We need a search drone for regional fire and rescue services, the crews who look for missing people at night and in bad weather. It's a six-rotor in the 1,600 mm class (between opposite motor centres), with a stabilised camera under it: 30x zoom, thermal core and laser rangefinder. I expect 60 a year. Payload is 5 kg, camera and its mount included. It should hover 27 minutes with just the camera, stay under 25 kg at take-off with full payload, and have at least 1.5 times that weight in thrust for gusts. Customers have chargers for six-cell packs, so the supply is 44.4 V.

It travels in a pickup, in a bay 800 mm wide, 700 deep and 700 high, and anything that comes off rides elsewhere in the truck. Two people in gloves should have it ready in five minutes, without tools and with no way to fit a piece in the wrong place. A broken arm gets swapped on site. It works outdoors in rain from -20 to 40 °C, gets set down hard on tracks and stubble, and must know its heading next to steel bridges, where a compass lies. The camera has to see ahead, straight down and 20° above the horizon, and pan through at least 270°. I also want a stop that cuts every motor without asking the autopilot.

Keep parts and labour under €12,000 without the camera modules; above that the regions won't buy. We have mills, lathes, a laser, printers and a clean assembly room. Outside we can get laminating, castings, forgings, sheet and plastic forming, moulding, extrusions, rubber, wire work, plating, paint and circuit boards.

---

**1. What the aircraft has to lift and survive**

I estimate 20.4 kg with batteries and the 2.4 kg camera gimbal. Full payload adds 2.6 kg, so 23.0 kg. The load cases are:
- Hover at 20.4 kg: 1.3 N·m a rotor at 2,000 rpm.
- Full thrust at 2,750 rpm: 20.4 × (2,750/2,000)² = 38.6 kg, or 63 N a rotor.
- Landing on one skid first at 3 g: 23 × 9.81 × 3 = 677 N.

**2. A large rotor, with room left between the discs**

Neighbouring motors stand 800 mm apart. A 737 mm propeller (29 inch) leaves 63 mm between discs. A 31 inch one would leave 13 mm, too little for arms that flex. A 26 inch one needs about 12% more hover power, since induced power goes with 1/diameter. The propellers have three blades, and each axis leans 4° inward.

The motor is a bought direct-drive outrunner, 100 rpm/V, rated 1.6 N·m and 2.5 N·m peak. Hover at full payload takes 1.3 × 23/20.4 = 1.47 N·m by estimate, only 8% inside the rating, so torque and motor heat at 40 °C have to be measured before release.

**3. Motors hang under the arms**

An upright motor needs its own rain cover, and its wash strikes the arm. Hung below, the motor sits under a closed pod that serves as its roof, while the open underside cools and drains. The cost is blades nearer the ground: the inner tips pass about 380 mm above it. They can cut legs, so the power board keeps the drives dead from switch-on until the radio arms them.

**4. Aluminium and formed plastic, because of the €12,000**

A carbon laminate airframe would be better to fly: I estimate 18 kg, 1,600 W and the full 27 minutes on 22 Ah packs. It also means hand layup of three skins and laminated tubes for every aircraft. Stock aluminium tube, laser-cut plate and formed ABS avoid that labour. I take them, and win the lost minutes of hover back with denser packs.

**5. Arms sized by stiffness**

Full thrust bends the root tube with 63 N × 0.487 m = 31 N·m, only 8 MPa in a 65 × 1.2 mm tube. Even trebled at a rivet hole, that is a quarter of the 97 MPa fatigue strength of 6061-T6. Strength is no issue, but rotor unbalance is. The inner half is therefore 65 × 1.2 mm and the outer half 50 × 1 mm, joined by a turned cone. The thick tube is (63.8/49)³ × 1.2 = 2.6 times as stiff as the thin one. A beam estimate puts the sideways modes at 47 Hz or more, against 33 Hz in hover and 46 Hz at full thrust.

**6. A joint that gloves cannot get wrong**

Folding arms lose: each reaches 566 mm beyond its joint, which is 460 mm above ground, so it cannot fold straight down. A broken one would also need tools.

Each arm plugs in instead. A spigot enters its socket by 56 mm, and a captive M62 × 1.5 collar pulls it home in five turns. Full thrust puts 32 N·m on the joint; across bearing lands 44 mm apart that is about 730 N. Two key pins stand 120° apart for anticlockwise arms and 150° for clockwise ones. A wrong arm stops 16 mm out, before the plug's shroud meets at 11 mm. Power and signal join in a floating blind-mate connector inside.

**7. The frame carries, the skin keeps rain out**

A load-bearing shell would need laminate. Here two 1.5 mm rings of 7075 clamp all six sockets, 52 mm apart. Six milled brackets take the load down to the floor frame and the 3 mm belly plate. The ABS skin is 1.7 mm thick and floats. From 20 to -20 °C it shrinks about 0.36 mm more than the aluminium at the belly screws; its holes leave 0.75 mm all round the crush sleeves.

**8. Power, stop and heading**

Two 28 Ah six-cell packs in series give 44.4 V and 1,243 Wh. They lie on a tray under a latched lid with a 340 mm hatch. Full thrust draws about 115 A, or 128 A from packs sagged to 40 V, through a 150 A fuse, 19 to 21 A an arm against 40 A controllers. The stop button and the radio's stop output each open the power board's switch directly, past the flight controller.

Two satellite antennas stand on masts on opposite arm roots, 498 mm apart, so that heading need not rest on the compass.

All leads run inside body, masts and arms, except those to the belly boxes, gimbal and altimeter.

**9. Skids that spring before metal meets ground**

Two legs of 25 × 1 mm tube splay 22° onto 580 mm skids. Hollow rubber soles hold the skids up, leaving 14 mm under the tees. At that travel the 16 mm skid, free for 235 mm each side of its tee, sees at most 3 × 71,000 × 8 × 14/235² = 430 MPa, below the yield of 7075-T6, about 500 MPa. The tee then grounds and protects it, if both ends land together. On one end alone, 677 N × 0.235 m = 159 N·m means about 830 MPa: the skids need a larger tube, and the legs a sum for that case. With 677 N on one leg, the tube at its upper fitting carries 677 × 0.112 m = 76 N·m, or 175 MPa in bending.

**10. A gimbal of three equal drives**

Pan, roll and tilt share one drive: 0.3 N·m rated, 0.6 peak, two 6801 bearings, a hollow shaft for the harness. The beams are cut to lengths that balance the moving masses. The remaining offset at tilt is about 0.06 N·m by estimate. Twelve silicone dampers carry the gimbal in compression, and its mounting plate is wider than the hole it hangs through, so torn rubber does not drop the camera.

**Making 60 a year**
- Thermoformed and routed: the ABS shells and lid. Forming suits the volume and asks for one wall thickness and open shapes.
- Laser-cut: rings, tray, floor, belly, motor and gimbal plates, foam gaskets. All are flat.
- Turned, then drilled or milled: sockets, spigots, collars, cones, gimbal drives.
- Milled: brackets, leg fittings, yokes.
- Sawn: arm tubes, legs, skids.
- Injection moulded in PA6-GF30: the pods, since 360 a year repay a mould.
- Printed in PA12: masts, pod skirts, camera case, seam strips.
- Pressed in a mould: the EPDM skid caps.
- Bought: motors, controllers, propellers, packs, electronics, connectors, hinge and latch.

**Assembly and service**
1. Build the landing gear and fix the belly plate with its posts and boxes.
2. Add the lower shell, then the floor frame, wired on the bench.
3. Lower in the ring frame with its sockets; screw up from below.
4. Seal and screw on the upper shell.
5. Hang the gimbal.
6. Bond and rivet each arm, fit its motor, plug it in, add the propeller.
7. Fit the tray, packs and lid.

The tray lifts out with no lead on it. A motor comes out after its propeller and clipped skirt. The upper shell's silicone is cut for deeper work.

**Check against the brief**
- 1,600 mm class: met, 2 × 800 mm between opposite motors.
- Under 25 kg: 23.0 kg by estimate, 23.3 kg with the taller legs; to be weighed.
- 27 minutes: met by estimate with warm packs. 1,243 Wh × 0.8/1,950 W gives 31 minutes, and about 26 at full payload. Lithium polymer packs of the same weight hold 22 Ah and would give 24 minutes, three short. The 28 Ah packs weigh 2.55 kg each, which is 28 × 22.2/2.55 = 244 Wh/kg and calls for semi-solid cells. With 0.3 kg allowed for a lower camera and taller legs, 1,243 Wh × 0.8/1,990 W gives 30 minutes; the packs must still prove 128 A and 1,990 × 27/60 = 896 Wh at -20 °C, or be warmed before flight.
- 5 kg payload: missed. The motors suffice only by estimate, and the 2.6 kg beyond the gimbal still needs a bracket. Its form depends on the load, which the buyer has yet to name, and it must hang near the middle, clear of the camera's sweep.
- Thrust 1.5 times weight: 38.6/23.3 = 1.66 by estimate; to be tested.
- 44.4 V from six-cell packs: met, 2 × 22.2 V in series.
- Transport bay: met, 692 × 588 × 600 mm with arms off. With the camera lowered and the legs off too, it is 600 + 140 − 80 = 660 mm high, as the 80 mm under the camera goes with the legs; it then rides in a cradle. The propellers do not fold; an arm with one on is 550 to 640 mm wide, depending on how the blades stand.
- Five minutes in gloves: no tools needed as long as the propellers stay on their arms; time, with the legs to fit, to be tested.
- No wrong fitting: met for the arms and the battery plugs. Without a key the plugs would go in with reversed poles; theirs reaches 2 mm past the poles, so a reversed plug stops before they touch. The propellers screw onto motors of either hand, but only in the workshop, since they travel on their arms. A wrong one pushes down, so hub and pod must both be stencilled with their hand.
- Arm swap on site: met, with a spare of the right hand and five turns of one collar each way.
- Camera: zoom, thermal core and rangefinder are in. It sees ahead, and tilt reaches 90° down and 30° up, but above about 13° rotor blades cross the view, so the 20° is missed. The far tips, 1.07 m off, ask for a camera 1.07 × (tan 20° − tan 13°) = 0.14 m lower. The taller legs this takes must come off by hand for the bay and go back one way only, and the altimeter must move from its leg to the belly. Pan met at 320°, but the 40° gap faces one side, and a leg stands in the view to either side; the buyer has to be asked whether turning the aircraft will do.
- Rain, -20 to 40 °C, heading by steel: to be tested.
- Hard landings: missed on one skid end; to be tested once the skids are larger.
- Independent stop: provided in the circuit; to be tested.
- €12,000: not costed; parts and labour must be priced before release. Stock tube, flat plate and formed skins serve it; the semi-solid packs, dearer than ordinary ones, count against it.

Known weak spots: the collar has no lock beyond the friction of its thread and an O-ring. An arm that works loose drops the aircraft, so each collar needs a spring catch that gloves can work. Its tooth needs a deeper hold than the collar's 1 mm flutes and must stay lifted for five turns; how has to be worked out. The arms' upright modes, at 16 to 28 Hz and 45 Hz by estimate, lie near running speeds, and the lowest sideways one is only 1 Hz above full thrust, so the first aircraft needs a vibration test. Steady running ends at the motors' rating, 2,000 × √(1.6/1.3) = 2,220 rpm or 37 Hz, so the upper two are met only for seconds, in gusts. If the test shows the arms shaking there, tubes and rings must be stiffened before release.

The model below does not yet have the lower camera with its removable legs, the payload bracket, the collar catches, the larger skids or the stencils; they hold up its release.

design.py (build123d, millimetres) builds the pieces and their assembly, and ends with product, the parts list, where each made piece names the folder of its shop programs. Its other words: bodies: what moves as one, the first standing still; joins: how the copies of a body hold; joints: a tree, each at 0 in the pose drawn; stops: copies that meet at the end of a range; cables: drawn only; order: each copy with the way it comes from, and how far; show: about six seconds of the product at work; yearly: how many are made in a year; spec: the ratings, loads, sizes and flows of such a product; drives: what moves each axis; tools: tool points with their payload; balances: it walks, flies, swims or balances; tolerances: datums, sizes and fits that matter, by piece. Part 1 of 3:

FILE: design.py
"""Emergency hexacopter of the 1,600 mm class: round body, plug-in arms, inverted motors, camera gimbal."""

import math
from functools import cache

from build123d import *



# ---------------------------------------------------------------- layout
ARMS = 6
ARM_Z = 460
MOTOR_R = 800
CANT = 4  # each rotor axis leans inward
BLADE_ANGLES = (14, 58, 55, 5, 98, 105)  # each rotor's first blade, from +x
THIN, PLATE, THICK = 1.5, 2, 3  # sheet
M3_CLEAR, M4_CLEAR = 3.4, 4.5
SINK_D = 6.72  # head of ISO 10642 M3
INSERT_D, INSERT_LEN = 4, 5
DOWEL_D, DOWEL_LEN, DOWEL_CLEAR, DOWEL_PROUD = 3, 6, 3.1, 2.5
FOAM_T, FOAM_GAP = 2, 1.4  # flat gaskets, free and fitted
LEAD_IN, BOND, EDGE_BREAK = 0.4, 0.16, 0.3
DRAFT = math.tan(math.radians(0.6))

# ---------------------------------------------------------------- body, heights from the arm plane
WALL, FORM_R = 1.7, 4
BODY_R = 250
BELLY, BELLY_R, BILGE_R = 80, 170, 85
DECK, DECK_R, SHOULDER_R = 46, 215, 70
LIP, LIP_R, HATCH_D = 6, 181, 340  # rain lip round the hatch
STUB_END, STUB_D = 278, 63
STUB_ROWS = [(205, 86, 41, 20), (225, 72, 40, 45), (243, 51, 37, 47), (260, 37, 33, 30),  # radius, half width, half height, flare in degrees
             (STUB_END, STUB_D / 2, STUB_D / 2, 0), (292, STUB_D / 2, STUB_D / 2, 0)]
LID_R, LID_H, LID_SKIRT, LID_GAP = 210, 90, 6, 3.5
LID_DRAFT = 3
GASKET_R, GASKET_W, GASKET_T = 184, 5, 5  # extra soft urethane foam, 7 kPa at 30%: 40 N shut the lid
HINGE_R, LID_SWING = 219.5, 151  # the open lid rests on the arm
LATCH_R, LATCH_SWING, HOOK_R, STEM_ANGLE, STEM_W = 221, 60, 9, 40, 4
RAMP, RAMP_CREST, RAMP_TIP = 5, -6, -46  # the rise of the latch's ramp, and the angles of its ends
LEAF_R, LEAF_T, LEAF_W, TONGUE_W, KNUCKLE_R, PIN_Z = 193, 1.5, 52, 24, 3.5, 2.5
DECK_HOLES = [(s * 203, y) for s in (1, -1) for y in (19, -19)]
LID_HOLES = [(s * 199, y) for s in (1, -1) for y in (7, -7)]
SEAL_WASHER_T = 1
BUTTON_ANGLES, M12_CLEAR = (85, 95), 12.2  # power and stop buttons on the rear shoulder
MAST_ARMS, MAST_R, MAST_D, MAST_TOP = (1, 4), 249, 50, 100
MAST_LEAD_R, MAST_LEAD_D = 236, 10
PUCK_D, PUCK_H = 56, 14
STRIP_T, STRIP_BELOW, STRIP_ABOVE, STRIP_END = 1.7, 8, 11, 260  # the lap behind the seam
SEAM_SCREWS = (12, -12)  # degrees from the middle between two arms
DRAINS, DRAIN_D = [(0, 175), (0, -175)], 5
BELLY_Z = ARM_Z - BELLY
FLOOR_Z = BELLY_Z + WALL + FOAM_GAP

# ---------------------------------------------------------------- arm coupling
# Counted from home, an arm meets its two keys at 16 mm, the plug's shroud at 11, and the contacts and the collar's thread at 7.5.
SOCKET_R, SOCKET_LEN, SOCKET_D, SOCKET_BORE, SOCKET_WAIST = 170, 126, 56, 43, 48
LAND_W, LANDS, FLAT, FLAT_END = 8, (0, 52), 26, 62
LAND_HOLES = [(z + LAND_W / 2, y) for z in LANDS for y in (6, -6)]
LAND_DOWELS = [z + LAND_W / 2 for z in LANDS]
SEAL_D, SEAL_W = 61.6, 5  # a foam ring in each stub's mouth, on which the shell slides as it warms and cools
TIP_D, FIT_D, FIT_PLAY = 52, 53, 0.08  # two greased sliding fits with 0.03 of play once hard anodised; the first is crowned, and cannot wedge
NOSE, NOSE_D, NOSE_BORE, CROWN, FIT_LEN, TIP_SEAT = 56, 50.6, 48, (5, 6.6), 12, 95
FLANGE_D, FLANGE_W = 60, 4
THREAD_D, THREAD_PITCH, THREAD_LEN = 62, 1.5, 7.5
DRAG_D, DRAG_CORD, DRAG_W = 59, 2.5, 4  # the O-ring that keeps the collar from shaking loose
ORING_D, CORD, GROOVE_Z, GROOVE_W = 50.5, 1.5, 46, 2
KEYS = {"CCW": (0, 120), "CW": (0, 150)}  # degrees from the top: an arm goes in upright only, and only into a socket of its own hand
KEY_D, KEY_LEN, KEY_Z, KEYWAY_W, KEYWAY_LEN, KEYWAY_FLARE = 4, 5, 14, 4.1, 22, 0.8
PLUG_Z, CARRIER_GAP = 17, 20
PLUG_BODY, PLUG_LEN, PLUG_FLOAT, CONTACT = (16, 22), 10, 0.4, 4.5
COLLAR_D, COLLAR_SKIRT, COLLAR_LIP, COLLAR_RELIEF = 68, 7.5, 3, 3
FLUTES, FLUTE_D, FLUTE_DEPTH = 12, 12, 1
COLLAR_LEN = COLLAR_SKIRT + THREAD_LEN + FLANGE_W + COLLAR_LIP
JOINT_R = SOCKET_R + SOCKET_LEN
CARRIER_Z = SOCKET_LEN - NOSE + PLUG_Z - CARRIER_GAP - THICK
DRAG_Z = NOSE + THREAD_LEN
SEAT_Z = DRAG_Z + COLLAR_SKIRT + 2

# ---------------------------------------------------------------- inner frame and equipment
RING_R, RING_FLAT, RING_BORE = 231, 218, 338  # a hexagon: radius to its corners, radius to its sides, diameter inside
RING_Z = ARM_Z - FLAT - THIN
TRAY_Z, TRAY_R = RING_Z + THIN, 143
BRACKET_R, BRACKET_W, BRACKET_T, BRACKET_PITCH, BRACKET_TAP = 158, 46, 6, 19, 8
BRACKET_H = RING_Z - FLOOR_Z - THIN
BRACKETS = [Rot(0, 0, 30 + 60 * k) * Pos(BRACKET_R, 0) for k in range(ARMS)]
BRACKET_HOLES = [b * Pos(0, s * BRACKET_PITCH) for b in BRACKETS for s in (1, -1)]
RING_HOLES = [Rot(0, 0, 60 * k) * Pos(SOCKET_R + z, y) for k in range(ARMS) for z, y in LAND_HOLES]
RING_DOWELS = [Rot(0, 0, 60 * k) * Pos(SOCKET_R + z, 0) for k in range(ARMS) for z in LAND_DOWELS]
SLEEVE_D, SLEEVE_PILOT = 7, 5  # carries each belly screw's clamp load past the shell
SHELL_PLAY = 1.5  # in the shell's holes, for its growth against the plates
BAY_R = 114
CONTROLLER_AT, VENT_AT, RADIO_AT, GROMMET_AT = (Rot(0, 0, a) * Pos(BAY_R, 0) for a in (30, 150, 210, 270))
GROMMET_D, GROMMET_PITCH, SMA_CLEAR = 22, 4, 6.5
SIGNAL, HARNESS, PHASE, AWG_14, AWG_8 = 2, 3, 2.6, 3.4, 6  # cable diameters
WHIPS = [(33, -159), (-33, 159)]
BOARD_D, BOARD_T, STANDOFF_D, STANDOFF_H = 156, 2, 4.2, 8
BOARD_HOLES = [(x, y) for x in (58, -58) for y in (33, -33)]
BOARD_Z = FLOOR_Z + STANDOFF_H
TERMINAL_X, TERMINAL_Y, OUTLET_R = 10, 62, 63
HEADERS = {"gimbal": (-15, -64), "radio": (0, -67), "video": (11, -67), "controller": (0, -58), "backup": (7, -37),
           "power": (-10, 9), "stop": (-11, 17), "radio stop": (-31, 10.5)}
PAD = (44, 76, 4)
CONTROLLER, RADIO = (46, 80, 24), (44, 76, 18)
PORT, PORT_DEPTH, PORT_PROUD = (4.2, 8), 4, 3  # keyed, latching plugs of 1.25 mm pitch (JST GH)
CONTROLLER_PORTS = [Pos(-CONTROLLER[0] / 2, 10 * k, z) * Rot(0, -90, 0) for z in (19, 12) for k in range(-3, 4)]
RADIO_PORTS = [Pos(-RADIO[0] / 2, y, 10) * Rot(0, -90, 0) for y in (0, 12, -12)]
PACK, PACK_X = (91, 206, 62), 48  # 6S 28 Ah
PACK_Z = TRAY_Z + 2 * PLATE
STRAP_Y, STRAP_W, STRAP_T = 55, 20, 1.2
PACK_STOP, PACK_STOP_Y, PACK_STOP_HOLES = (160, 12), PACK[1] / 2 + PLATE, [(PACK_X, 7), (-PACK_X, 7)]
INLET, INLET_X, INLET_Y, POLE, POLE_D = (28, 14, 24), 26, 125, 7, 9  # the sockets stand on the floor, so the tray lifts off with no lead on it
PLUG_KEY_Y, PLUG_KEY_D, PLUG_KEY_LEN = 3.5, 4, 14  # longer than the poles, so a reversed plug stops before they touch
INLET_HOLES, INLET_FLANGE, INLET_POST = [(19, 0), (-19, 0)], 3, 40
INLET_STUDS = [(s * INLET_X + x, INLET_Y) for s in (1, -1) for x, _ in INLET_HOLES]
FUSE, FUSE_Y, FUSE_EAR, FUSE_POLE = (44, 22, 20), 93, 28, 15
FUSE_HOLES = [(s * FUSE_EAR, FUSE_Y) for s in (1, -1)]

# ---------------------------------------------------------------- arm, pod and rotor
# Unbalance shakes the arms sideways. On the frame's rings they ring at 47 Hz or more that way (60 Hz on a rigid root),
# against 33 Hz in hover and 37 Hz at the rated torque.
ROOT_D, ROOT_WALL, ROOT_LEN = 65, 1.2, 174
CONE_LEN, CONE_WALL, LAP, LAP_PLAY = 75, 1.1, 20, 0.2
TUBE_D, TUBE_WALL, TUBE_LEN = 50, 1, 168
ROOT_R = JOINT_R - NOSE + SEAT_Z
CONE_R = ROOT_R + ROOT_LEN
TUBE_R = CONE_R + CONE_LEN
BLIND_D, BLIND_GRIP = 3.3, 2.4  # two rivets clock and secure each bonded lap, from the keys to the pod
POD_D, POD_SHOULDER, POD_MOUTH, POD_WALL = 125, 21, 98, 2
POD_TOP, POD_SEAM, POD_BOTTOM, SKIRT_LIP = 32, -29, -45, 8
POD_NECK, NECK_ROOT, NECK_FLOOR, POD_LAP = (56.5, 54.5), 36, MOTOR_R - TUBE_R - TUBE_LEN, 32
POD_RIVET_D = POD_NECK[1] + (POD_NECK[0] - POD_NECK[1]) * POD_LAP / 2 / (NECK_FLOOR + POD_LAP - NECK_ROOT)
NECK_AT = Rot(0, -90, 0)
RIVET_HOLE, RIVET_CLEAR = 3.1, 4  # the skirt comes off for a change of motor
RIVETS = [Rot(0, 0, a) * Pos(POD_D / 2, 0, POD_SEAM + SKIRT_LIP / 2) * Rot(0, 90, 0) for a in (0, 120, 240)]
MOUNT_Z, MOUNT_D, SPACER_LEN, BOSS_CORE = 28, 110, 35, 3.3  # motor plate above the pod's mouth
MOUNT = Pos(0, 0, POD_BOTTOM) * Rot(0, -CANT, 0) * Pos(0, 0, MOUNT_Z)
MOUNT_HOLES = [Rot(0, 0, a) * Pos(48, 0) for a in (30, 150, 210, 330)]
ESC, ESC_Y, ESC_EAR, EAR_T = (50, 24, 14), 35, 29, 2.5
ESC_HOLES = [(s * ESC_EAR, ESC_Y) for s in (1, -1)]
PHASE_Y = -33
BASE_PCD, PROP_PCD = 40, 23
BASE_D, BASE_T, STATOR_D, STATOR_Z, STACK = 50, 6, 81, 11, 12
BELL_D, BELL_Z, BELL_H = 90, 29, 8
VENTS, VENT_D, VENT_R = 6, 20, 29.5
PILOT_D, PILOT_LEN = 10, 8
PROP_D, PROP_PITCH, BLADES, HUB_D, HUB_H = 737, 241, 3, 52, 12  # 29 x 9.5 inch
BLADE_ROWS = [(18, 26, 9), (45, 34, 8), (90, 58, 7), (140, 66, 6), (210, 58, 5), (280, 45, 4), (340, 30, 3), (PROP_D / 2, 12, 1.5)]  # radius, chord, thickness
HUB_Z = BELL_Z + BELL_H

# ---------------------------------------------------------------- landing gear
KNEE_X, SPLAY = 200, 22  # two mirrored legs abreast of the centre of mass, on parallel skids
LEG_D, LEG_WALL, LEG_LEN, LEG_BORE = 25, 1, 320, 25.03
CROSS_D, CROSS_WALL, SKID_D, SKID_WALL, SKID_LEN, GLUE_PLAY = 22, 1, 16, 1.2, 580, 0.25
CAP_D, CAP_LEN, CAP_DEPTH, CAP_DRAFT = 24, 44, 40, 0.6
SOLE, SOLE_D, SOLE_CORE = 24, 17, 8  # a hollow sole under each cap leaves 14 mm under the tees, for the skids to spring and the rubber to damp
FITTING, SLIT, SLIT_BRIDGE, BOLT_BACK = 30, 3, 4, 10
KNEE_LEN, KNEE_FLOOR, KNEE_IN, CROSS_FLOOR = 58, 20, 40, 12
KNEE_HOLES, KNEE_TAP = [(x, z) for x in (-8, 7) for z in (10, -10)], 8
TEE_LEN, TEE_FLOOR, TEE_R = 46, 18, 10
LEG_SPAN = KNEE_FLOOR + LEG_LEN + TEE_FLOOR
KNEE_Z = SOLE + LEG_SPAN * math.cos(math.radians(SPLAY))
KNEE_TOP = BELLY_Z - THICK - KNEE_Z
LIDAR_DOWN, LIDAR_Y, LIDAR_D, LIDAR_LEN, LIDAR_TOP, LIDAR_BOTTOM = 250, -36, 28, 30, 22, -84
TIES, TIE_Y = (70, 170), -(LEG_D + SIGNAL) / 2 - 0.2  # the altimeter's lead on the leg

# ---------------------------------------------------------------- gimbal
POSTS, POST_LEN = [(x, y) for x in (68, -68) for y in (58, -58)], 85
DAMPERS = [Rot(0, 0, a) * Pos(x, y) for a in (0, 90, 180, 270) for x, y in ((65, 0), (48, 11), (48, -11))]
DAMPER_H, DAMPER_NECK = 16, 8
CRADLE_Z = BELLY_Z - THICK - POST_LEN - PLATE
PAN_Z = CRADLE_Z + PLATE + DAMPER_H
BOX, BOX_X, BOX_EAR, BOX_POST, BOX_PORT = (88, 58, 50), 121, 50, 35, 10  # hung under the cross tube
BOX_HOLES = [(x, y) for x in (BOX_X, -BOX_X) for y in (BOX_EAR, -BOX_EAR)]
BEARING_6801 = (12, 14.9, 15, 21, 5)  # bore, inner ring, outer ring's bore, outside, width
SHAFT_D, SEAT_D, HEAD_D, HEAD_T, PRESS, PIN_PRESS = 12, 15, 17, 1.5, 0.03, 0.02
DRIVE_D, DRIVE_H, DRIVE_PCD, DRIVE_LEAD_R, DRIVE_LEAD_D, DRIVE_BORE = 63, 28, 40, 20, 5, 9
DRIVE_DOWELS = [(0, DRIVE_PCD / 2), (0, -DRIVE_PCD / 2 + 2)]  # uneven, so a drive fits one way only
DRIVE_BASE = dict(flange_d=60.4, flange=5, tube_d=26, stator=10, length=20, seat=3.5, bearing=BEARING_6801)
CUP_Z, CUP_BORE, CUP_STEP, CUP_FLOOR = 6, 56, 19, 22
EAVE_Z, EAVE_GAP = 1, 0.3  # the bell's rim laps over the base: a greased labyrinth against rain and dust
ENCODER_D, CODE_Z, ROTOR_BORE, ROTOR_H = 53, 7.4, 52, 10
SLIP_D, SLIP_H, SLIP_STUB = 22, 25, 10
RANGES = {"pan": [-160, 160], "roll": [-45, 45], "tilt": [-90, 30]}
OUTPUT_TURN = {"pan": 180, "roll": 90, "tilt": 0}  # of what each bell carries, from its drive's lead
STOP_R, STOP_D, STOP_LEN, STOP_SLOT, OVERRUN = 28, 2.5, 8, 3, 2  # a pin in the base runs in a slot in the bell, and guards the harness
CLIP_Z, CLIP_D, CLIP_W = 1.9, 11.5, 1.1  # groove for DIN 471, 12 mm
LINK_W, LINK_T, LINK_FLOOR, LINK_WALL, LINK_PITCH, LINK_TAP = 56, 12, 3, 3, 18, 9
LINK_LEN, HARNESS_HOLE = 110, 13
PAN_BEAM, ROLL_BEAM = 120, 79  # these lengths bring the moving masses onto the pan and the roll axis
CAMERA_X = LINK_LEN + 2 * LINK_T + DRIVE_H - PAN_BEAM
CAMERA_Z = PAN_Z - DRIVE_H - LINK_T - LINK_LEN
CAMERA_R, CAMERA_W, CAMERA_EDGE, CAMERA_WALL, FACE_X, FACE_T, PORT_D = 78, 122, 28, 2, 48, 3, 56
COVER, OPENING, REBATE_W = (120, 121, 36), (103, 69, 4), 4
LENS_PLAY, LENS_CORD, LENS_SEAT, LENS_GLAND = 0.5, 1, 1.6, 1.4  # each ring is squeezed 20% and fills 70% of its gland
LENS_LEAD, LENS_LEAD_ANGLE = 0.8, 20  # ISO 3601-2 lead-in, its mouth wider than the free ring
LENS_SHOULDER = 1.1  # at each barrel's root: it pushes the ring past the lead-in and keeps it there
LENS_SEAT_DEPTH = LENS_LEAD + LENS_GLAND
LENS_MOUTH = LENS_SEAT + 2 * LENS_LEAD * math.tan(math.radians(LENS_LEAD_ANGLE))
BREATHER_D, MEMBRANE_D = 3, 12
CAMERA_Y = -ROLL_BEAM + LINK_T + DRIVE_H + CAMERA_W / 2
ZOOM, THERMAL, RANGER = (25, 0), (-28, 12), (-28, -23)  # across and up on the camera's face
LENSES = {ZOOM: [(0, 44)], THERMAL: [(0, 30)], RANGER: [(-7, 11), (7, 11)]}  # offset, diameter
MODULE_TAPS = {ZOOM: (19, 25), THERMAL: (16, 16), RANGER: (17.5, 0)}
MODULE_HOLES = [(y + s * dy, z + s * dz) for (y, z), (dy, dz) in MODULE_TAPS.items() for s in (1, -1)]
COVER_HOLES = [(y, z) for y in (32, -32) for z in (46, -46)]

UP = (Align.CENTER, Align.CENTER, Align.MIN)
DOWN = (Align.CENTER, Align.CENTER, Align.MAX)
FLIP = Rot(180, 0, 0)
CUT = Mode.SUBTRACT


# ================================================================ shared features
def bolt_circle(pcd):
    return [Rot(0, 0, a) * Pos(pcd / 2, 0) for a in (45, 135, 225, 315)]


def turned(profile):
    """A body of revolution about Z, from (diameter, z) corners."""
    with BuildPart() as part:
        with BuildSketch(Plane.XZ):
            with BuildLine():
                Polyline([(d / 2, z) for d, z in profile], close=True)
            make_face()
        revolve(axis=Axis.Z)
    return part.part


def ring(outside, bore, height, z=0):
    return turned([(bore, z), (outside, z), (outside, z + height), (bore, z + height)])


def radial(z, d, angles=(0, 180)):
    """Places on a cylinder of diameter d, their Z pointing out of it."""
    return [Rot(0, 0, a) * Pos(d / 2, 0, z) * Rot(0, 90, 0) for a in angles]


# ================================================================ body
def shoulder():
    with BuildLine() as line:
        RadiusArc((BODY_R, 0), (DECK_R, DECK), -SHOULDER_R)
    return line.edge()


def on_shoulder(height, angles):
    at, along = shoulder() @ height, shoulder() % height
    seat = Plane((at.X, 0, at.Y), x_dir=(along.X, 0, along.Y), z_dir=(along.Y, 0, -along.X))
    return [Rot(0, 0, a) * seat.location for a in angles]


def button_places():
    return on_shoulder(0.5, BUTTON_ANGLES)


def seam_places(strips=ARMS):
    return on_shoulder(0.11, [30 + 60 * k + a for k in range(strips) for a in SEAM_SCREWS])


@cache
def hull(inset, end, end_draft=0):
    """The body with its six stubs, inset under the outer skin; the stubs stop at radius end."""
    with BuildPart() as stub:
        for x, half_w, half_h, flare in STUB_ROWS:
            with BuildSketch(Plane.YZ.offset(x)):
                Ellipse(half_w - inset / math.cos(math.radians(flare)), half_h - inset)
        loft()
        split(bisect_by=Plane.YZ.offset(end).rotated((0, -end_draft, 0)), keep=Keep.BOTTOM)
    with BuildPart() as part:
        with BuildSketch(Plane.YZ):
            with BuildLine():
                Line((0, -BELLY), (BELLY_R, -BELLY))
                RadiusArc((BELLY_R, -BELLY), (BODY_R, 0), -BILGE_R)
                add(shoulder())
                Polyline((DECK_R, DECK), (LIP_R, DECK), (LIP_R - LIP, DECK + LIP), (0, DECK + LIP))
                mirror(about=Plane.YZ)
            make_face()
            fillet([v for v in vertices() if v.Y > DECK / 2 and abs(v.X) > HATCH_D / 2], FORM_R)
            if inset:
                offset(amount=-inset, kind=Kind.INTERSECTION)
            split(bisect_by=Plane.YZ)
        revolve(axis=Axis.Z)
        with PolarLocations(0, ARMS):
            add(stub.part)
    return part.part


@cache
def skin():
    with BuildPart() as part:
        add(hull(0, STUB_END))
        add(hull(WALL, STUB_END + 6), mode=CUT)
    return part.part


def make_upper_shell():
    with BuildPart() as part:
        add(skin())
        split(bisect_by=Plane.XY.offset(BOND / 2))
        with BuildSketch():
            Circle(HATCH_D / 2)
            with Locations(DECK_HOLES):
                Circle(M3_CLEAR / 2)
            with Locations([Rot(0, 0, 60 * k) * Pos(MAST_LEAD_R, 0) for k in MAST_ARMS]):
                Circle(MAST_LEAD_D / 2)
        extrude(amount=2 * DECK, mode=CUT)
        with Locations(button_places()):
            Cylinder(M12_CLEAR / 2, 6 * WALL, mode=CUT)
        with Locations(seam_places()):
            Cylinder(M3_CLEAR / 2, 4 * WALL, mode=CUT)
    return part.part


def belly_holes(screw_hole=M3_CLEAR, whip_hole=SMA_CLEAR):
    """The bracket screws and the whips pass through belly plate, shell and floor frame."""
    with BuildSketch() as holes:
        with Locations(BRACKET_HOLES):
            Circle(screw_hole / 2)
        with Locations(WHIPS):
            Circle(whip_hole / 2)
    return holes.sketch


def make_lower_shell():
    with BuildPart() as part:
        add(skin())
        split(bisect_by=Plane.XY.offset(-BOND / 2), keep=Keep.BOTTOM)
        with BuildSketch():
            add(belly_holes(SLEEVE_D + SHELL_PLAY, SMA_CLEAR + SHELL_PLAY))
            with Locations(DRAINS):
                Circle(DRAIN_D / 2)
            with Locations(VENT_AT):
                Circle(M12_CLEAR / 2)
            with Locations(GROMMET_AT):
                Circle(GROMMET_D / 2)
        extrude(amount=-2 * BELLY, mode=CUT)
    return part.part


def make_seam_strip():
    """Bonded into the lower shell from stub to stub; the upper shell laps over it and is screwed to it."""
    seats = [at * Pos(0, 0, -WALL - BOND) for at in seam_places(1)]
    with BuildPart() as sector:
        with BuildSketch(Plane.XY.offset(-STRIP_BELOW)):
            Polygon((0, 0), *[Vector(STRIP_END / math.cos(math.radians(off)), 0).rotate(Axis.Z, a) for a, off in ((3, 3), (30, 30), (57, 3))], align=None)
        extrude(amount=STRIP_BELOW + STRIP_ABOVE)
    with BuildPart() as part:
        add(hull(WALL + BOND, STUB_END) & sector.part)
        add(hull(WALL + BOND + STRIP_T, STUB_END), mode=CUT)
        with Locations(seats):
            with Locations((0, 0, -0.3)):
                Cylinder(INSERT_D, INSERT_LEN + 3, align=DOWN)
            Hole(INSERT_D / 2, INSERT_LEN + 2)
    return part.part


def make_drain_valve():
    return turned([(0, -7), (2, -7), (DRAIN_D, -1.2), (8, -1.2), (8, 0), (DRAIN_D, 0), (DRAIN_D, WALL + 0.4), (6.4, WALL + 0.4), (4.5, WALL + 1.4), (3, WALL + 1.4), (3, -1), (0, -6)])


def dome(inset, below):
    """The lid's form, inset under its skin, with the skirt run on below the rim."""
    lean = math.tan(math.radians(LID_DRAFT))
    foot, eave = LID_R + below * lean, LID_R - LID_SKIRT * lean
    with BuildPart() as part:
        with BuildSketch(Plane.YZ):
            with BuildLine():
                Polyline((-eave, LID_SKIRT), (-foot, -below), (foot, -below), (eave, LID_SKIRT))
                ThreePointArc((eave, LID_SKIRT), (0, LID_H), (-eave, LID_SKIRT))
            make_face()
            fillet(vertices().group_by(Axis.Y)[-1], FORM_R)
            if inset:
                offset(amount=-inset, kind=Kind.INTERSECTION)
            split(bisect_by=Plane.YZ)
        revolve(axis=Axis.Z)
    return part.part


def make_lid():
    with BuildPart() as part:
        add(dome(0, LID_SKIRT))
        add(dome(WALL, LID_SKIRT), mode=CUT)
        split(bisect_by=Plane.XY.offset(BOND))
    return part.part


def make_lid_ring():
    with BuildPart() as part:
        with BuildSketch():
            Circle(LID_R - WALL - 0.2)
            Circle(LIP_R, mode=CUT)
            with Locations(LID_HOLES):
                Circle(M3_CLEAR / 2, mode=CUT)
        extrude(amount=THICK)
    return part.part


def make_lid_gasket():
    return ring(2 * (GASKET_R + GASKET_W), 2 * GASKET_R, GASKET_T)


def fixed_leaf(pin_r):
    """The deck half of hinge or latch, about its pin."""
    with BuildPart() as part:
        with BuildSketch(Plane.XZ):
            Circle(KNUCKLE_R)
            with Locations((LEAF_R - pin_r, -PIN_Z)):
                Rectangle(pin_r - LEAF_R, LEAF_T, align=Align.MIN)
        extrude(amount=LEAF_W / 2, both=True)
        Box(100, TONGUE_W + 0.2, 100, mode=CUT)
        Cylinder(1.5, LEAF_W, rotation=(90, 0, 0))
        with Locations([(x - pin_r, y) for x, y in DECK_HOLES if x > 0]):
            Hole(M3_CLEAR / 2)
    return part.part


def tongue(pin_r, end):
    """A leaf under the lid ring, about the pin."""
    with BuildPart() as part:
        with BuildSketch(Plane.XY.offset(LID_GAP - PIN_Z)):
            with Locations((LEAF_R - pin_r, 0)):
                Rectangle(pin_r + end - LEAF_R, TONGUE_W, align=(Align.MIN, Align.CENTER))
            with Locations([(x - pin_r, y) for x, y in LID_HOLES if x > 0]):
                Circle(M3_CLEAR / 2, mode=CUT)
        extrude(amount=-LEAF_T)
    return part.part


def make_hinge_base():
    return fixed_leaf(HINGE_R)


def make_hinge_leaf():
    with BuildPart() as part:
        add(tongue(HINGE_R, 0))
        Cylinder(KNUCKLE_R, TONGUE_W, rotation=(90, 0, 0))
        Cylinder(1.55, TONGUE_W, rotation=(90, 0, 0), mode=CUT)
    return part.part


def make_latch_base():
    with BuildPart() as stop:
        with Locations((0, 0, KNUCKLE_R - 1)):
            Box(KNUCKLE_R, LEAF_W, 5, align=(Align.MIN, Align.CENTER, Align.MIN))
        Box(STEM_W + 0.04, TONGUE_W + 0.2, 20, mode=CUT)
        Box(20, TONGUE_W + 0.2, 2 * KNUCKLE_R, mode=CUT)
    with BuildPart() as part:
        add(fixed_leaf(LATCH_R))
        add(stop.part, rotation=(0, STEM_ANGLE + LATCH_SWING, 0))
    return part.part


def make_latch_lever():
    """The ramp draws the lid onto its gasket; shut, the hook bears straight over the pin, so the load cannot turn it."""
    def spot(r, angle):
        return Vector(0, r).rotate(Axis.Z, -angle)

    back, crest, tip = HOOK_R + 3, RAMP_CREST, RAMP_TIP
    with BuildPart() as part:
        with BuildSketch(Plane.XZ):
            with BuildLine():
                RadiusArc(spot(HOOK_R, crest), spot(HOOK_R, STEM_ANGLE), HOOK_R)
                Line(spot(HOOK_R, STEM_ANGLE), spot(back, STEM_ANGLE))
                RadiusArc(spot(back, STEM_ANGLE), spot(back, 0), -back)
                Polyline(spot(back, 0), spot(27, tip + 13), spot(27, tip + 8), spot(HOOK_R + RAMP, tip))
                ThreePointArc(spot(HOOK_R + RAMP, tip), spot(HOOK_R + 0.35 * RAMP, (tip + crest) / 2), spot(HOOK_R, crest))
            make_face()
            with Locations(Rot(0, 0, -STEM_ANGLE)):
                Rectangle(STEM_W, back - 0.2, align=(Align.CENTER, Align.MIN))
            Circle(KNUCKLE_R)
            Circle(1.55, mode=CUT)
        extrude(amount=TONGUE_W / 2, both=True)
    return part.part


def make_latch_keeper():
    riser, bead = LID_R + 1 - LATCH_R, HOOK_R - LEAF_T
    with BuildPart() as part:
        add(tongue(LATCH_R, riser + LEAF_T))
        with BuildSketch(Plane.XZ):
            with Locations((riser, bead)):
                Rectangle(LEAF_T, bead, align=(Align.MIN, Align.MAX))
                Rectangle(-riser, LEAF_T, align=(Align.MIN, Align.MAX))
            with Locations((0, bead)):
                Circle(LEAF_T)
        extrude(amount=TONGUE_W / 2, both=True)
    return part.part


def make_mast():
    with BuildPart() as part:
        add(turned([(MAST_D + 4, 10), (MAST_D + 4, 40), (MAST_D, 55), (MAST_D, MAST_TOP), (20, MAST_TOP), (20, MAST_TOP - 2),
                    (MAST_D - 3, MAST_TOP - 2), (MAST_D - 3, 10)]))
        with Locations((-MAST_R, 0, 0.1)):
            add(hull(0, STUB_END), mode=CUT)
    return part.part


def make_gnss_antenna():
    with BuildPart() as part:
        Cylinder(PUCK_D / 2, PUCK_H, align=UP)
        fillet(part.edges().sort_by(Axis.Z)[-1], 6)
    return part.part


def make_button():
    return turned([(0, -18), (12, -18), (12, 0), (16, 0), (15, 2), (10, 2), (10, 3.5), (0, 3.5)])


# ================================================================ inner frame
def frame_ring():
    with BuildSketch() as sketch:
        RegularPolygon(RING_FLAT, ARMS, major_radius=False)
        Circle(RING_R, mode=Mode.INTERSECT)
        Circle(RING_BORE / 2, mode=CUT)
        with Locations(RING_HOLES):
            Circle(M3_CLEAR / 2, mode=CUT)
        with Locations(RING_DOWELS):
            Circle(DOWEL_CLEAR / 2, mode=CUT)
    return sketch.sketch


def make_upper_ring():
    with BuildPart() as part:
        extrude(frame_ring(), amount=THIN)
    return part.part


def make_lower_ring():
    with BuildPart() as part:
        with BuildSketch():
            add(frame_ring())
            with Locations([b * Pos(5, 0) for b in BRACKETS]):
                RectangleRounded(24, BRACKET_W + 6, 4)
            with Locations(BRACKETS + BRACKET_HOLES):
                Circle(M3_CLEAR / 2, mode=CUT)
        extrude(amount=THIN)
    return part.part


def bracket_taps():
    """Each tapped hole's mouth, its Z pointing out of the metal."""
    return ([Pos(s * BRACKET_PITCH, BRACKET_H / 2, BRACKET_T / 2) * Rot(-90, 0, 0) for s in (-1, 0, 1)]
            + [Pos(s * BRACKET_PITCH, -BRACKET_H / 2, BRACKET_T / 2) * Rot(90, 0, 0) for s in (-1, 0, 1)])


def bracket_outline():
    with BuildSketch() as sketch:
        RectangleRounded(BRACKET_W, BRACKET_H, 1)
        with GridLocations(21, 0, 2, 1):
            RectangleRounded(17, 24, 4, mode=CUT)
    return sketch.sketch


def make_wall_bracket():
    with BuildPart() as part:
        extrude(bracket_outline(), amount=BRACKET_T)
        with Locations(bracket_taps()):
            Hole(1.5, BRACKET_TAP)
    return part.part


def floor_outline():
    with BuildSketch() as sketch:
        Circle(BELLY_R - 1)
        Circle(54, mode=CUT)
        with PolarLocations(122, ARMS):
            Circle(32, mode=CUT)
        with Locations((0, INLET_Y)):
            SlotOverall(106, 18)
        with Locations((0, FUSE_Y)):
            SlotOverall(72, 18)
        with Locations(VENT_AT, GROMMET_AT):
            Circle(19, mode=CUT)
    return sketch.sketch


def make_floor_frame():
    with BuildPart() as part:
        with BuildSketch():
            add(floor_outline())
            add(belly_holes(SLEEVE_PILOT + 0.15), mode=CUT)
            with Locations(BOARD_HOLES):
                Circle(STANDOFF_D / 2, mode=CUT)
            with Locations(FUSE_HOLES + INLET_STUDS):
                Circle(1.5, mode=CUT)
        extrude(amount=THIN)
    return part.part


def make_floor_gasket():
    """Seals the holes in the belly, and holds the shell down while it lets it slide."""
    with BuildPart() as part:
        with BuildSketch():
            add(floor_outline())
            add(belly_holes(SLEEVE_D, SMA_CLEAR - 0.3), mode=CUT)
        extrude(amount=FOAM_T)
    return part.part


def sleeve_profile():
    """From the pilot, which is bonded into the floor frame."""
    shoulder = FLOOR_Z - BELLY_Z
    end = shoulder + THIN - 0.2
    return [(SLEEVE_PILOT - 0.6, end), (SLEEVE_PILOT, end - 0.3), (SLEEVE_PILOT, shoulder), (SLEEVE_D, shoulder), (SLEEVE_D, 0)]


def make_crush_sleeve():
    profile = sleeve_profile()
    return turned([(M3_CLEAR, profile[0][1]), *profile, (M3_CLEAR, 0)])


def knee_holes():
    return [(s * (KNEE_X + x), z) for s in (1, -1) for x, z in KNEE_HOLES]


def belly_outline():
    with BuildSketch() as sketch:
        Circle(BELLY_R)
        RectangleRounded(2 * (KNEE_X + 17), 56, 20)
        RectangleRounded(112, 160, 20, mode=CUT)
        with GridLocations(216, 0, 2, 1):
            RectangleRounded(64, 70, 16, mode=CUT)
        with Locations((0, 118)):
            SlotOverall(160, 44, mode=CUT)
        with Locations((58, -124), (-58, -124)):
            SlotOverall(54, 34, mode=CUT)
        with Locations(VENT_AT):
            Circle(13, mode=CUT)
        with Locations(GROMMET_AT):
            Circle(17, mode=CUT)
    return sketch.sketch


def belly_plate_holes():
    with BuildSketch() as sketch:
        add(belly_holes())
        with Locations(knee_holes()):
            Circle(M4_CLEAR / 2)
    return sketch.sketch


def make_belly_plate():
    """Rim and windows are chamfered on both faces, for the hands that lift the aircraft and the leads that pass."""
    with BuildPart() as part:
        extrude(belly_outline(), amount=THICK)
        chamfer(part.faces().filter_by(Axis.Z).edges(), EDGE_BREAK)
        extrude(belly_plate_holes(), amount=THICK, mode=CUT)
        with Locations([(x, y, THICK) for x, y in POSTS]):
            CounterSinkHole(M3_CLEAR / 2, SINK_D / 2, counter_sink_angle=90)
        with Locations(BOX_HOLES):
            Hole(1.5)
    return part.part


def make_tray():
    with BuildPart() as part:
        with BuildSketch():
            Circle(TRAY_R)
            with Locations([b * Pos(-10, 0) for b in BRACKETS]):
                RectangleRounded(34, 26, 5)
            with Locations(BRACKETS):
                Circle(M3_CLEAR / 2, mode=CUT)
            with GridLocations(2 * PACK_X, 2 * STRAP_Y, 3, 2):
                RectangleRounded(5.4, STRAP_W + 4, 1.5, mode=CUT)
            with GridLocations(2 * PACK_X, 100, 2, 2), GridLocations(28, 0, 3, 1):
                SlotOverall(80, 16, rotation=90, mode=CUT)
            with GridLocations(238, 0, 2, 1):
                SlotOverall(90, 20, rotation=90, mode=CUT)
            with Locations((INLET_X, INLET_Y), (-INLET_X, INLET_Y)):
                RectangleRounded(INLET[0] + 1, INLET[1] + 1, 3, mode=CUT)
            with Locations([(x, s * (PACK_STOP_Y + y)) for s in (1, -1) for x, y in PACK_STOP_HOLES]):
                Circle(M3_CLEAR / 2, mode=CUT)
        extrude(amount=PLATE)
    return part.part


def make_pack_stop():
    length, leg = PACK_STOP
    with BuildPart() as part:
        with BuildSketch(Plane.YZ):
            Rectangle(leg, THIN, align=Align.MIN)
            Rectangle(THIN, leg, align=Align.MIN)
        extrude(amount=length / 2, both=True)
        with Locations(PACK_STOP_HOLES):
            Hole(M3_CLEAR / 2)
    return part.part


def make_stop_pad():
    return case((PACK_STOP[0], PACK_STOP[1], PLATE), 1)


def make_battery_pad():
    with BuildPart() as part:
        with BuildSketch():
            RectangleRounded(PACK[0] - 2, PACK[1] - 6, 6)
            RectangleRounded(PACK[0] - 42, PACK[1] - 46, 6, mode=CUT)
        extrude(amount=PLATE)
    return part.part


def case(size, corner=4):
    with BuildPart() as part:
        with BuildSketch():
            RectangleRounded(size[0], size[1], corner)
        extrude(amount=size[2])
    return part.part


def make_damping_pad():
    return case(PAD)


def make_battery():
    with BuildPart() as part:
        Box(*PACK, align=UP)
        fillet(part.edges().filter_by(Axis.Y), 4)
    return part.part


def make_strap():
    with BuildSketch() as inside:
        with Locations((0, -2 * PLATE)):
            Rectangle(PACK[0], PACK[2] + 2 * PLATE, align=(Align.CENTER, Align.MIN))
        fillet(inside.vertices().group_by(Axis.Y)[-1], 4)
    with BuildPart() as part:
        with BuildSketch(Plane.XZ):
            offset(inside.sketch, STRAP_T)
            add(inside.sketch, mode=CUT)
        extrude(amount=STRAP_W / 2, both=True)
    return part.part


def make_battery_socket():
    with BuildPart() as part:
        add(case(INLET, 3))
        add(case((INLET[0] + 18, INLET[1] + 4, INLET_FLANGE), 3))
        with Locations(INLET_HOLES):
            Hole(M3_CLEAR / 2)
        with Locations((POLE, 0, INLET[2]), (-POLE, 0, INLET[2])):
            Hole(POLE_D / 2, 13)
        with Locations((0, PLUG_KEY_Y, INLET[2])):
            Hole(PLUG_KEY_D / 2 + 0.1, PLUG_KEY_LEN + 1)
    return part.part


def make_battery_plug():
    with BuildPart() as part:
        add(case((*INLET[:2], 18), 3))
        with GridLocations(2 * POLE, 0, 2, 1):
            Cylinder(POLE_D / 2, 12, align=DOWN)
        with Locations((0, PLUG_KEY_Y)):
            Cylinder(PLUG_KEY_D / 2, PLUG_KEY_LEN, align=DOWN)
    return part.part


def make_power_board():
    with BuildPart() as part:
        with BuildSketch():
            Circle(BOARD_D / 2)
            with Locations(BOARD_HOLES):
                Circle(1.6, mode=CUT)
            with Locations((TERMINAL_X, TERMINAL_Y), (-TERMINAL_X, TERMINAL_Y)):
                Circle(2.6, mode=CUT)
        extrude(amount=BOARD_T)
    return part.part


def finned_case(size, fins):
    with BuildPart() as part:
        add(case(size))
        with Locations((0, 0, size[2])), GridLocations(0, 6, 1, fins):
            Box(size[0], 3, 3, align=DOWN, mode=CUT)
    return part.part


def with_ears(body, ear):
    with BuildPart() as part:
        with BuildSketch():
            SlotCenterToCenter(2 * ear, 8)
            with GridLocations(2 * ear, 0, 2, 1):
                Circle(M3_CLEAR / 2, mode=CUT)
        extrude(amount=EAR_T)
        add(body)
    return part.part


def make_signal_plug():
    """About the mouth of its socket; the rib lets it in one way only, and carries the latch's barb."""
    with BuildPart() as part:
        with BuildSketch(Plane.XY.offset(-PORT_DEPTH)):
            Rectangle(*PORT)
            with Locations((PORT[0] / 2, 0)):
                Rectangle(2, 3)
        extrude(amount=PORT_DEPTH + PORT_PROUD)
        with BuildSketch(Plane.XZ), Locations((PORT[0] / 2 + 1, -PORT_DEPTH)):
            Polygon((0, 0.5), (0.4, 2), (0, 2), align=None)
        extrude(amount=1, both=True)
    return part.part


def with_sockets(body, ports):
    with BuildPart() as part:
        add(body)
        with Locations(ports):
            add(make_signal_plug(), mode=CUT)
    return part.part


def box_ports(side):
    """The sockets of the video link (side 1) or the gimbal controller (-1): those toward the gimbal, then those in front."""
    inner, front = ((28,), (19,)) if side > 0 else ((28, 17, 6, -5, -16), (19, 9))
    return ([Pos(x, -side * BOX[1] / 2, BOX_PORT) * Rot(0, 0, 90 * side) * Rot(0, -90, 0) for x in inner]
            + [Pos(-BOX[0] / 2, -side * y, BOX_PORT) * Rot(0, -90, 0) for y in front])


def belly_box(side):
    with BuildPart() as body:
        add(case(BOX, 6))
        with Locations([(s * BOX[0] / 2, 0, z) for s in (1, -1) for z in range(22, BOX[2] - 2, 7)]):
            Box(8, BOX[1], 3.5, mode=CUT)
    return with_sockets(with_ears(body.part, BOX_EAR), box_ports(side))


def make_grommet():
    with BuildPart() as part:  # it opens round leads that have their plugs on; its slits are not drawn
        add(turned([(0, -2), (28, -2), (28, 0), (GROMMET_D, 0), (GROMMET_D, WALL), (24.6, WALL), (GROMMET_D, WALL + 2), (15, WALL + 2), (15, 1), (0, 1)]))
        for d, start in ((SIGNAL, 0), (HARNESS, 90)):
            with PolarLocations(GROMMET_PITCH, 2, start):
                Hole(d / 2)
    return part.part


def make_vent():
    return turned([(0, -6), (15, -6), (17, -4), (17, 0), (12, 0), (12, 10), (7, 10), (7, -3), (0, -3)])


def make_whip():
    with BuildPart() as part:
        add(turned([(0, -122), (5, -122), (7, -120), (9, -20), (11, -18), (11, 0), (6.35, 0), (6.35, 11), (0, 11)]))  # SMA bulkhead, 1/4-36
        with BuildSketch():
            RegularPolygon(6.5, 6, major_radius=False)
        extrude(amount=-8)
    return part.part


# ================================================================ arm
def socket_profiles():
    """Outside and bore, as (diameter, z) from the inner end, over which the collar goes on."""
    flange_z = SOCKET_LEN - FLANGE_W
    outside = [(SOCKET_D - 1, 0), (SOCKET_D, 0.5), (SOCKET_D, LAND_W), (SOCKET_WAIST, LAND_W), (SOCKET_WAIST, LANDS[1]), (SOCKET_D, LANDS[1]),
               (SOCKET_D, flange_z), (FLANGE_D, flange_z), (FLANGE_D, SOCKET_LEN - 0.3), (FLANGE_D - 0.6, SOCKET_LEN)]
    bore = [(SOCKET_BORE + 1, 0), (SOCKET_BORE, 0.5), (SOCKET_BORE, LANDS[1] + LAND_W), (SOCKET_WAIST, CARRIER_Z), (TIP_D, CARRIER_Z),
            (TIP_D, TIP_SEAT), (FIT_D, TIP_SEAT + 3), (FIT_D, SOCKET_LEN - 2), (FIT_D + 1.2, SOCKET_LEN)]
    return outside, bore


def socket_pins(hand):
    """The pin that clocks the receptacle's carrier, then the two keys."""
    return radial(CARRIER_Z + THICK - 0.5, SOCKET_D, (0,)) + radial(SOCKET_LEN - NOSE + KEY_Z, SOCKET_D, KEYS[hand])


def socket_taps():
    return [Pos(s * FLAT, y, z) * Rot(0, s * 90, 0) for s in (1, -1) for z, y in LAND_HOLES]


def socket_dowels():
    return [at for z in LAND_DOWELS for at in radial(z, 2 * FLAT)]


def arm_socket(hand):
    outside, bore = socket_profiles()
    with BuildPart() as part:
        add(turned(outside + bore[::-1]))
        with PolarLocations(FLAT, 2):
            Box(SOCKET_D, SOCKET_D, FLAT_END, align=(Align.MIN, Align.CENTER, Align.MIN), mode=CUT)
        with Locations(socket_taps()):
            Hole(1.5, 9)
        with Locations(socket_dowels()):
            Hole((DOWEL_D - PIN_PRESS) / 2, 9)
        with Locations(socket_pins(hand)):
            Hole((KEY_D - PIN_PRESS) / 2, KEY_LEN)
    return part.part


def make_arm_socket_ccw():
    return arm_socket("CCW")


def make_arm_socket_cw():
    return arm_socket("CW")


def make_stub_seal():
    return ring(SEAL_D, SOCKET_D, SEAL_W)


def spigot_profiles():
    """Outside and bore, as (diameter, z) from the nose."""
    tip, fit, seat, end = TIP_D - FIT_PLAY, FIT_D - FIT_PLAY, ROOT_D - 2 * ROOT_WALL - LAP_PLAY, SEAT_Z + LAP
    nose = [(NOSE_BORE + 1.2, 0), (TIP_D - 0.6, CROWN[0] / 2), (tip, CROWN[0]), (tip, CROWN[1]), (NOSE_D, CROWN[1] + 4), (NOSE_D, NOSE - FIT_LEN - 4), (fit, NOSE - FIT_LEN),
            (fit, GROOVE_Z), (ORING_D, GROOVE_Z), (ORING_D, GROOVE_Z + GROOVE_W), (fit, GROOVE_Z + GROOVE_W), (fit, NOSE)]
    neck = [(THREAD_D - 2, NOSE), (THREAD_D, NOSE + 1), (THREAD_D, DRAG_Z), (DRAG_D, DRAG_Z), (DRAG_D, DRAG_Z + DRAG_W), (THREAD_D, DRAG_Z + DRAG_W),
            (THREAD_D, SEAT_Z - 1.4), (ROOT_D, SEAT_Z - 1.4), (ROOT_D, SEAT_Z), (seat, SEAT_Z), (seat, end - 0.5), (seat - 1, end)]
    bore = [(NOSE_BORE, 0), (NOSE_BORE, PLUG_Z + THICK), (NOSE_BORE - 2, PLUG_Z + THICK), (NOSE_BORE - 2, KEYWAY_LEN + 1), (NOSE_BORE, KEYWAY_LEN + 2),
            (NOSE_BORE, NOSE + 2), (DRAG_D - 3, NOSE + 4), (DRAG_D - 3, DRAG_Z + DRAG_W + 1), (ROOT_D - 2 * BLIND_GRIP, SEAT_Z), (ROOT_D - 2 * BLIND_GRIP, end)]
    return nose + neck, bore


def spigot_rivets():
    return radial(SEAT_Z + LAP / 2, ROOT_D)


def arm_spigot(hand):
    outside, bore = spigot_profiles()
    with BuildPart() as keyway:
        with BuildSketch(Plane.YZ):
            SlotOverall(2 * KEYWAY_LEN, KEYWAY_W, rotation=90)
            RegularPolygon(KEYWAY_W / 2 + KEYWAY_FLARE, 4)
        extrude(amount=FIT_D)
    with BuildPart() as part:
        add(turned(outside + bore[::-1]))
        with Locations([Rot(0, 0, a) for a in KEYS[hand]]):
            add(keyway.part, mode=CUT)
        with Locations(spigot_rivets()):
            Hole(BLIND_D / 2, 5)
    return part.part


def make_arm_spigot_ccw():
    return arm_spigot("CCW")


def make_arm_spigot_cw():
    return arm_spigot("CW")


def collar_outline():
    with BuildSketch() as sketch:
        Circle(COLLAR_D / 2)
        with PolarLocations((COLLAR_D + FLUTE_D) / 2 - FLUTE_DEPTH, FLUTES):
            Circle(FLUTE_D / 2, mode=CUT)
    return sketch.sketch


def collar_bore():
    lip = COLLAR_LEN - COLLAR_LIP
    return [(THREAD_D + 2.4, 0), (THREAD_D + 1, 1.5), (THREAD_D + 1, COLLAR_SKIRT), (THREAD_D, COLLAR_SKIRT), (THREAD_D, lip - COLLAR_RELIEF),
            (THREAD_D + 0.6, lip - COLLAR_RELIEF), (THREAD_D + 0.6, lip), (SOCKET_D + 0.3, lip), (SOCKET_D + 0.3, COLLAR_LEN)]


def make_collar():
    with BuildPart() as part:
        extrude(collar_outline(), amount=COLLAR_LEN)
        add(turned([(0, 0), *collar_bore(), (0, COLLAR_LEN)]), mode=CUT)
    return part.part


def make_receptacle_carrier():
    """Its notch takes the socket's pin; the receptacle floats in the cut-out."""
    with BuildPart() as part:
        with BuildSketch():
            Circle(TIP_D / 2 - 0.1)
            RectangleRounded(*(side + 2 * PLUG_FLOAT for side in PLUG_BODY), 1.5, mode=CUT)
            with Locations((SOCKET_D / 2, 0)):
                RectangleRounded(2 * KEY_LEN + 2, KEYWAY_W, 0.5, mode=CUT)
        extrude(amount=THICK)
    return part.part


def make_plug_carrier():
    """Its tab lies in the end of the upper keyway."""
    with BuildPart() as part:
        with BuildSketch():
            Circle(NOSE_BORE / 2 - 0.1)
            Rectangle(NOSE_D / 2 - 0.1, KEY_D - 0.05, align=(Align.MIN, Align.CENTER))
            RectangleRounded(*(side + 0.2 for side in PLUG_BODY), 1.5, mode=CUT)
        extrude(amount=THICK)
    return part.part


def connector_shell(grown):
    """Two cut corners polarise it."""
    with BuildSketch() as sketch:
        Rectangle(14 + 2 * grown, 20 + 2 * grown)
        chamfer(sketch.vertices().group_by(Axis.X)[-1], 4 + 0.6 * grown)
    return sketch.sketch


def contacts():
    """Two for power and two for the signal."""
    with BuildSketch() as sketch:
        with GridLocations(0, 2 * CONTACT, 1, 2):
            Circle(2)
        with Locations((CONTACT, 1.5), (CONTACT, -1.5)):
            Circle(0.75)
    return sketch.sketch

def make_arm_receptacle():
    """Snaps into its carrier, whose face is z = 0."""
    face, side = CARRIER_GAP - 3, PLUG_BODY[1] / 2
    with BuildPart() as part:
        extrude(connector_shell(0), amount=face)
        chamfer(part.edges().group_by(Axis.Z)[-1], 1)
        add(case((PLUG_BODY[0] + 5, PLUG_BODY[1] + 5, 1), 2))
        with Locations(FLIP):
            add(case((*PLUG_BODY, PLUG_LEN), 2))
        with BuildSketch(Plane.YZ):
            Polygon((-side, 1 - PLUG_LEN), (side, 1 - PLUG_LEN), (side + 1.1, -THICK - 0.1), (-side - 1.1, -THICK - 0.1), align=None)
        extrude(amount=3, both=True)
        extrude(Pos(0, 0, face) * contacts(), amount=-9, mode=CUT)
    return part.part


def make_arm_plug():
    """Its carrier's face is z = 0; the pins lie deep in the shroud, and the shroud inside the spigot's nose."""
    floor = -2.5
    with BuildPart() as part:
        add(case((*PLUG_BODY, PLUG_LEN), 2))
        with Locations(FLIP):
            add(case((PLUG_BODY[0] + 5, PLUG_BODY[1] + 5, 1), 2))
        extrude(connector_shell(1.3), amount=-14)
        extrude(Pos(0, 0, floor) * connector_shell(0.1), amount=-14, mode=CUT)
        extrude(Pos(0, 0, floor) * contacts(), amount=-8)
    return part.part


def root_rivets():
    return radial(LAP / 2, ROOT_D) + radial(ROOT_LEN - LAP / 2, ROOT_D)


def tube_rivets():
    return radial(LAP / 2, TUBE_D) + radial(TUBE_LEN - POD_LAP / 2, TUBE_D)


def cone_rivets():
    return radial(-LAP / 2, ROOT_D) + radial(CONE_LEN + LAP / 2, TUBE_D)


def pod_rivets():
    return [NECK_AT * at for at in radial(NECK_FLOOR + POD_LAP / 2, POD_RIVET_D)]


def riveted_tube(d, wall, length, rivets):
    with BuildPart() as part:
        add(ring(d, d - 2 * wall, length))
        with Locations(rivets):
            Hole(BLIND_D / 2, 5)
    return part.part


def make_root_tube():
    return riveted_tube(ROOT_D, ROOT_WALL, ROOT_LEN, root_rivets())


def make_arm_tube():
    return riveted_tube(TUBE_D, TUBE_WALL, TUBE_LEN, tube_rivets())


def cone_profiles():
    """Outside and bore, as (diameter, z) from the root tube's end."""
    big, small, end = ROOT_D - 2 * ROOT_WALL - LAP_PLAY, TUBE_D - 2 * TUBE_WALL - LAP_PLAY, CONE_LEN + LAP
    big_bore, small_bore, taper = ROOT_D - 2 * BLIND_GRIP, TUBE_D - 2 * BLIND_GRIP, (ROOT_D - TUBE_D) / CONE_LEN
    outside = [(big - 1, -LAP), (big, 0.5 - LAP), (big, 0), (ROOT_D, 0), (TUBE_D, CONE_LEN), (small, CONE_LEN), (small, end - 0.5), (small - 1, end)]
    bore = [(big_bore, -LAP), (big_bore, 2 * (BLIND_GRIP - CONE_WALL) / taper), (TUBE_D - 2 * CONE_WALL + 5 * taper, CONE_LEN - 5), (small_bore, CONE_LEN - 1), (small_bore, end)]
    return outside, bore


def make_arm_cone():
    outside, bore = cone_profiles()
    with BuildPart() as part:
        add(turned(outside + bore[::-1]))
        with Locations(cone_rivets()):
            Hole(BLIND_D / 2, 5)
    return part.part


def pod_form(inset):
    r, top = POD_D / 2 - inset, POD_TOP - inset
    with BuildPart() as part:
        with BuildSketch(Plane.XZ):
            Polygon((0, POD_SEAM), (r, POD_SEAM), (r - 2 * DRAFT * (top - POD_SEAM), top), (0, top), align=None)
            fillet(vertices().sort_by_distance((r, top))[0], POD_SHOULDER - inset)
        revolve(axis=Axis.Z)
    return part.part


def pod_outside():
    with BuildPart() as part:
        add(pod_form(0))
        with Locations(NECK_AT):
            add(turned([(0, NECK_ROOT), (POD_NECK[0], NECK_ROOT), (POD_NECK[1], NECK_FLOOR + POD_LAP), (0, NECK_FLOOR + POD_LAP)]))
    return part.part


def pod_bore(floor_d=TUBE_D + LAP_PLAY, mouth_d=TUBE_D + LAP_PLAY):
    """The tube's seat is cored small and milled parallel."""
    with BuildPart() as part, Locations(NECK_AT):
        add(turned([(0, NECK_ROOT), (TUBE_D - 3, NECK_ROOT), (TUBE_D - 2, NECK_FLOOR), (floor_d, NECK_FLOOR),
                    (mouth_d, NECK_FLOOR + POD_LAP), (0, NECK_FLOOR + POD_LAP)]))
    return part.part


def pod_seats():
    return [MOUNT * Pos(0, 0, PLATE + SPACER_LEN) * h * FLIP for h in MOUNT_HOLES]


def pod_room():
    """The inside of the pod, round the four cored and ribbed bosses that carry the motor plate at the cant."""
    high = 20
    taper = DRAFT * high
    with BuildPart() as boss:
        with BuildSketch():
            Rectangle(20, 1.3, align=(Align.MIN, Align.CENTER))
        with BuildSketch(Plane.XY.offset(high)):
            Rectangle(20, 1.3 + 2 * taper, align=(Align.MIN, Align.CENTER))
        loft()
        Cone(INSERT_D, INSERT_D + taper, high, align=UP)
        Cone(BOSS_CORE / 2, BOSS_CORE / 2 - taper, high, align=UP, mode=CUT)
    with BuildPart() as bosses:
        for seat, hole in zip(pod_seats(), MOUNT_HOLES):
            middle = (seat * Pos(0, 0, -INSERT_LEN / 2)).position
            with Locations(Location((middle.X, middle.Y, POD_TOP - high), hole.orientation)):
                add(boss.part)
        split(bisect_by=Plane(MOUNT).offset(PLATE + SPACER_LEN))
    with BuildPart() as part:
        add(pod_form(POD_WALL))
        add(bosses.part, mode=CUT)
    return part.part


def make_pod():
    with BuildPart() as part:
        add(pod_outside())
        add(pod_room(), mode=CUT)
        add(pod_bore() - pod_form(POD_WALL + 1), mode=CUT)
        with Locations(pod_seats()):
            add(turned([(0, 0), (INSERT_D, 0), (INSERT_D, -INSERT_LEN - 0.3), (0, -INSERT_LEN - 1.5)]), mode=CUT)
        with Locations(RIVETS):
            Hole(RIVET_CLEAR / 2, 5)
        with Locations(pod_rivets()):
            Hole(BLIND_D / 2, 5)
    return part.part


def skirt_form(inside):
    """The pod's lower rim from its seam down, with the lip that locates it; or the room in it."""
    r, depth = POD_D / 2, POD_BOTTOM - POD_SEAM
    lip = r - POD_WALL - 0.5
    with BuildPart() as part:
        with BuildSketch(Plane.XZ):
            with BuildLine():
                if inside:
                    ends = (lip - 1.4, 0), (POD_MOUTH / 2, depth + 1)
                    Polyline(ends[0], (lip - 1.3, SKIRT_LIP), (0, SKIRT_LIP), (0, depth), (POD_MOUTH / 2, depth), ends[1])
                else:
                    ends = (r, 0), (POD_MOUTH / 2 + 2, depth)
                    Polyline(ends[0], (lip, 0), (lip - 0.2, SKIRT_LIP), (0, SKIRT_LIP), (0, depth), ends[1])
                RadiusArc(*ends, POD_SHOULDER - 3 * inside)
            make_face()
        revolve(axis=Axis.Z)
    return part.part


def make_pod_skirt():
    with BuildPart() as part:  # a piece of its own, so that the pod comes off its core and the motor plate passes
        add(skirt_form(False))
        add(skirt_form(True), mode=CUT)
        with Locations([Pos(0, 0, -POD_SEAM) * at for at in RIVETS]):
            Hole(RIVET_HOLE / 2, 5)
    return part.part


def make_push_rivet():
    return turned([(0, -6.4), (2.4, -6.4), (3.9, -4), (3, -4), (3, -1.9), (3.9, -1.9), (3.9, 0), (6.4, 0), (4.5, 1.2), (0, 1.5)])


def make_pod_spacer():
    with BuildPart() as part:
        with BuildSketch():
            RegularPolygon(2.75, 6, major_radius=False)
        extrude(amount=SPACER_LEN)
        Cylinder(1.5, SPACER_LEN + INSERT_LEN, align=UP)
        Hole(1.5, 9)
    return part.part


def motor_plate_outline():
    with BuildSketch() as sketch:
        Circle(MOUNT_D / 2)
        Circle(11, mode=CUT)
        with Locations(bolt_circle(BASE_PCD)):
            Circle(M4_CLEAR / 2, mode=CUT)
        with Locations(MOUNT_HOLES + ESC_HOLES):
            Circle(M3_CLEAR / 2, mode=CUT)
        with Locations((0, PHASE_Y - 4)):
            SlotOverall(44, 16, mode=CUT)
        with GridLocations(79, 0, 2, 1):
            SlotOverall(34, 20, rotation=90, mode=CUT)
    return sketch.sketch


def make_motor_plate():
    with BuildPart() as part:
        extrude(motor_plate_outline(), amount=PLATE)
    return part.part
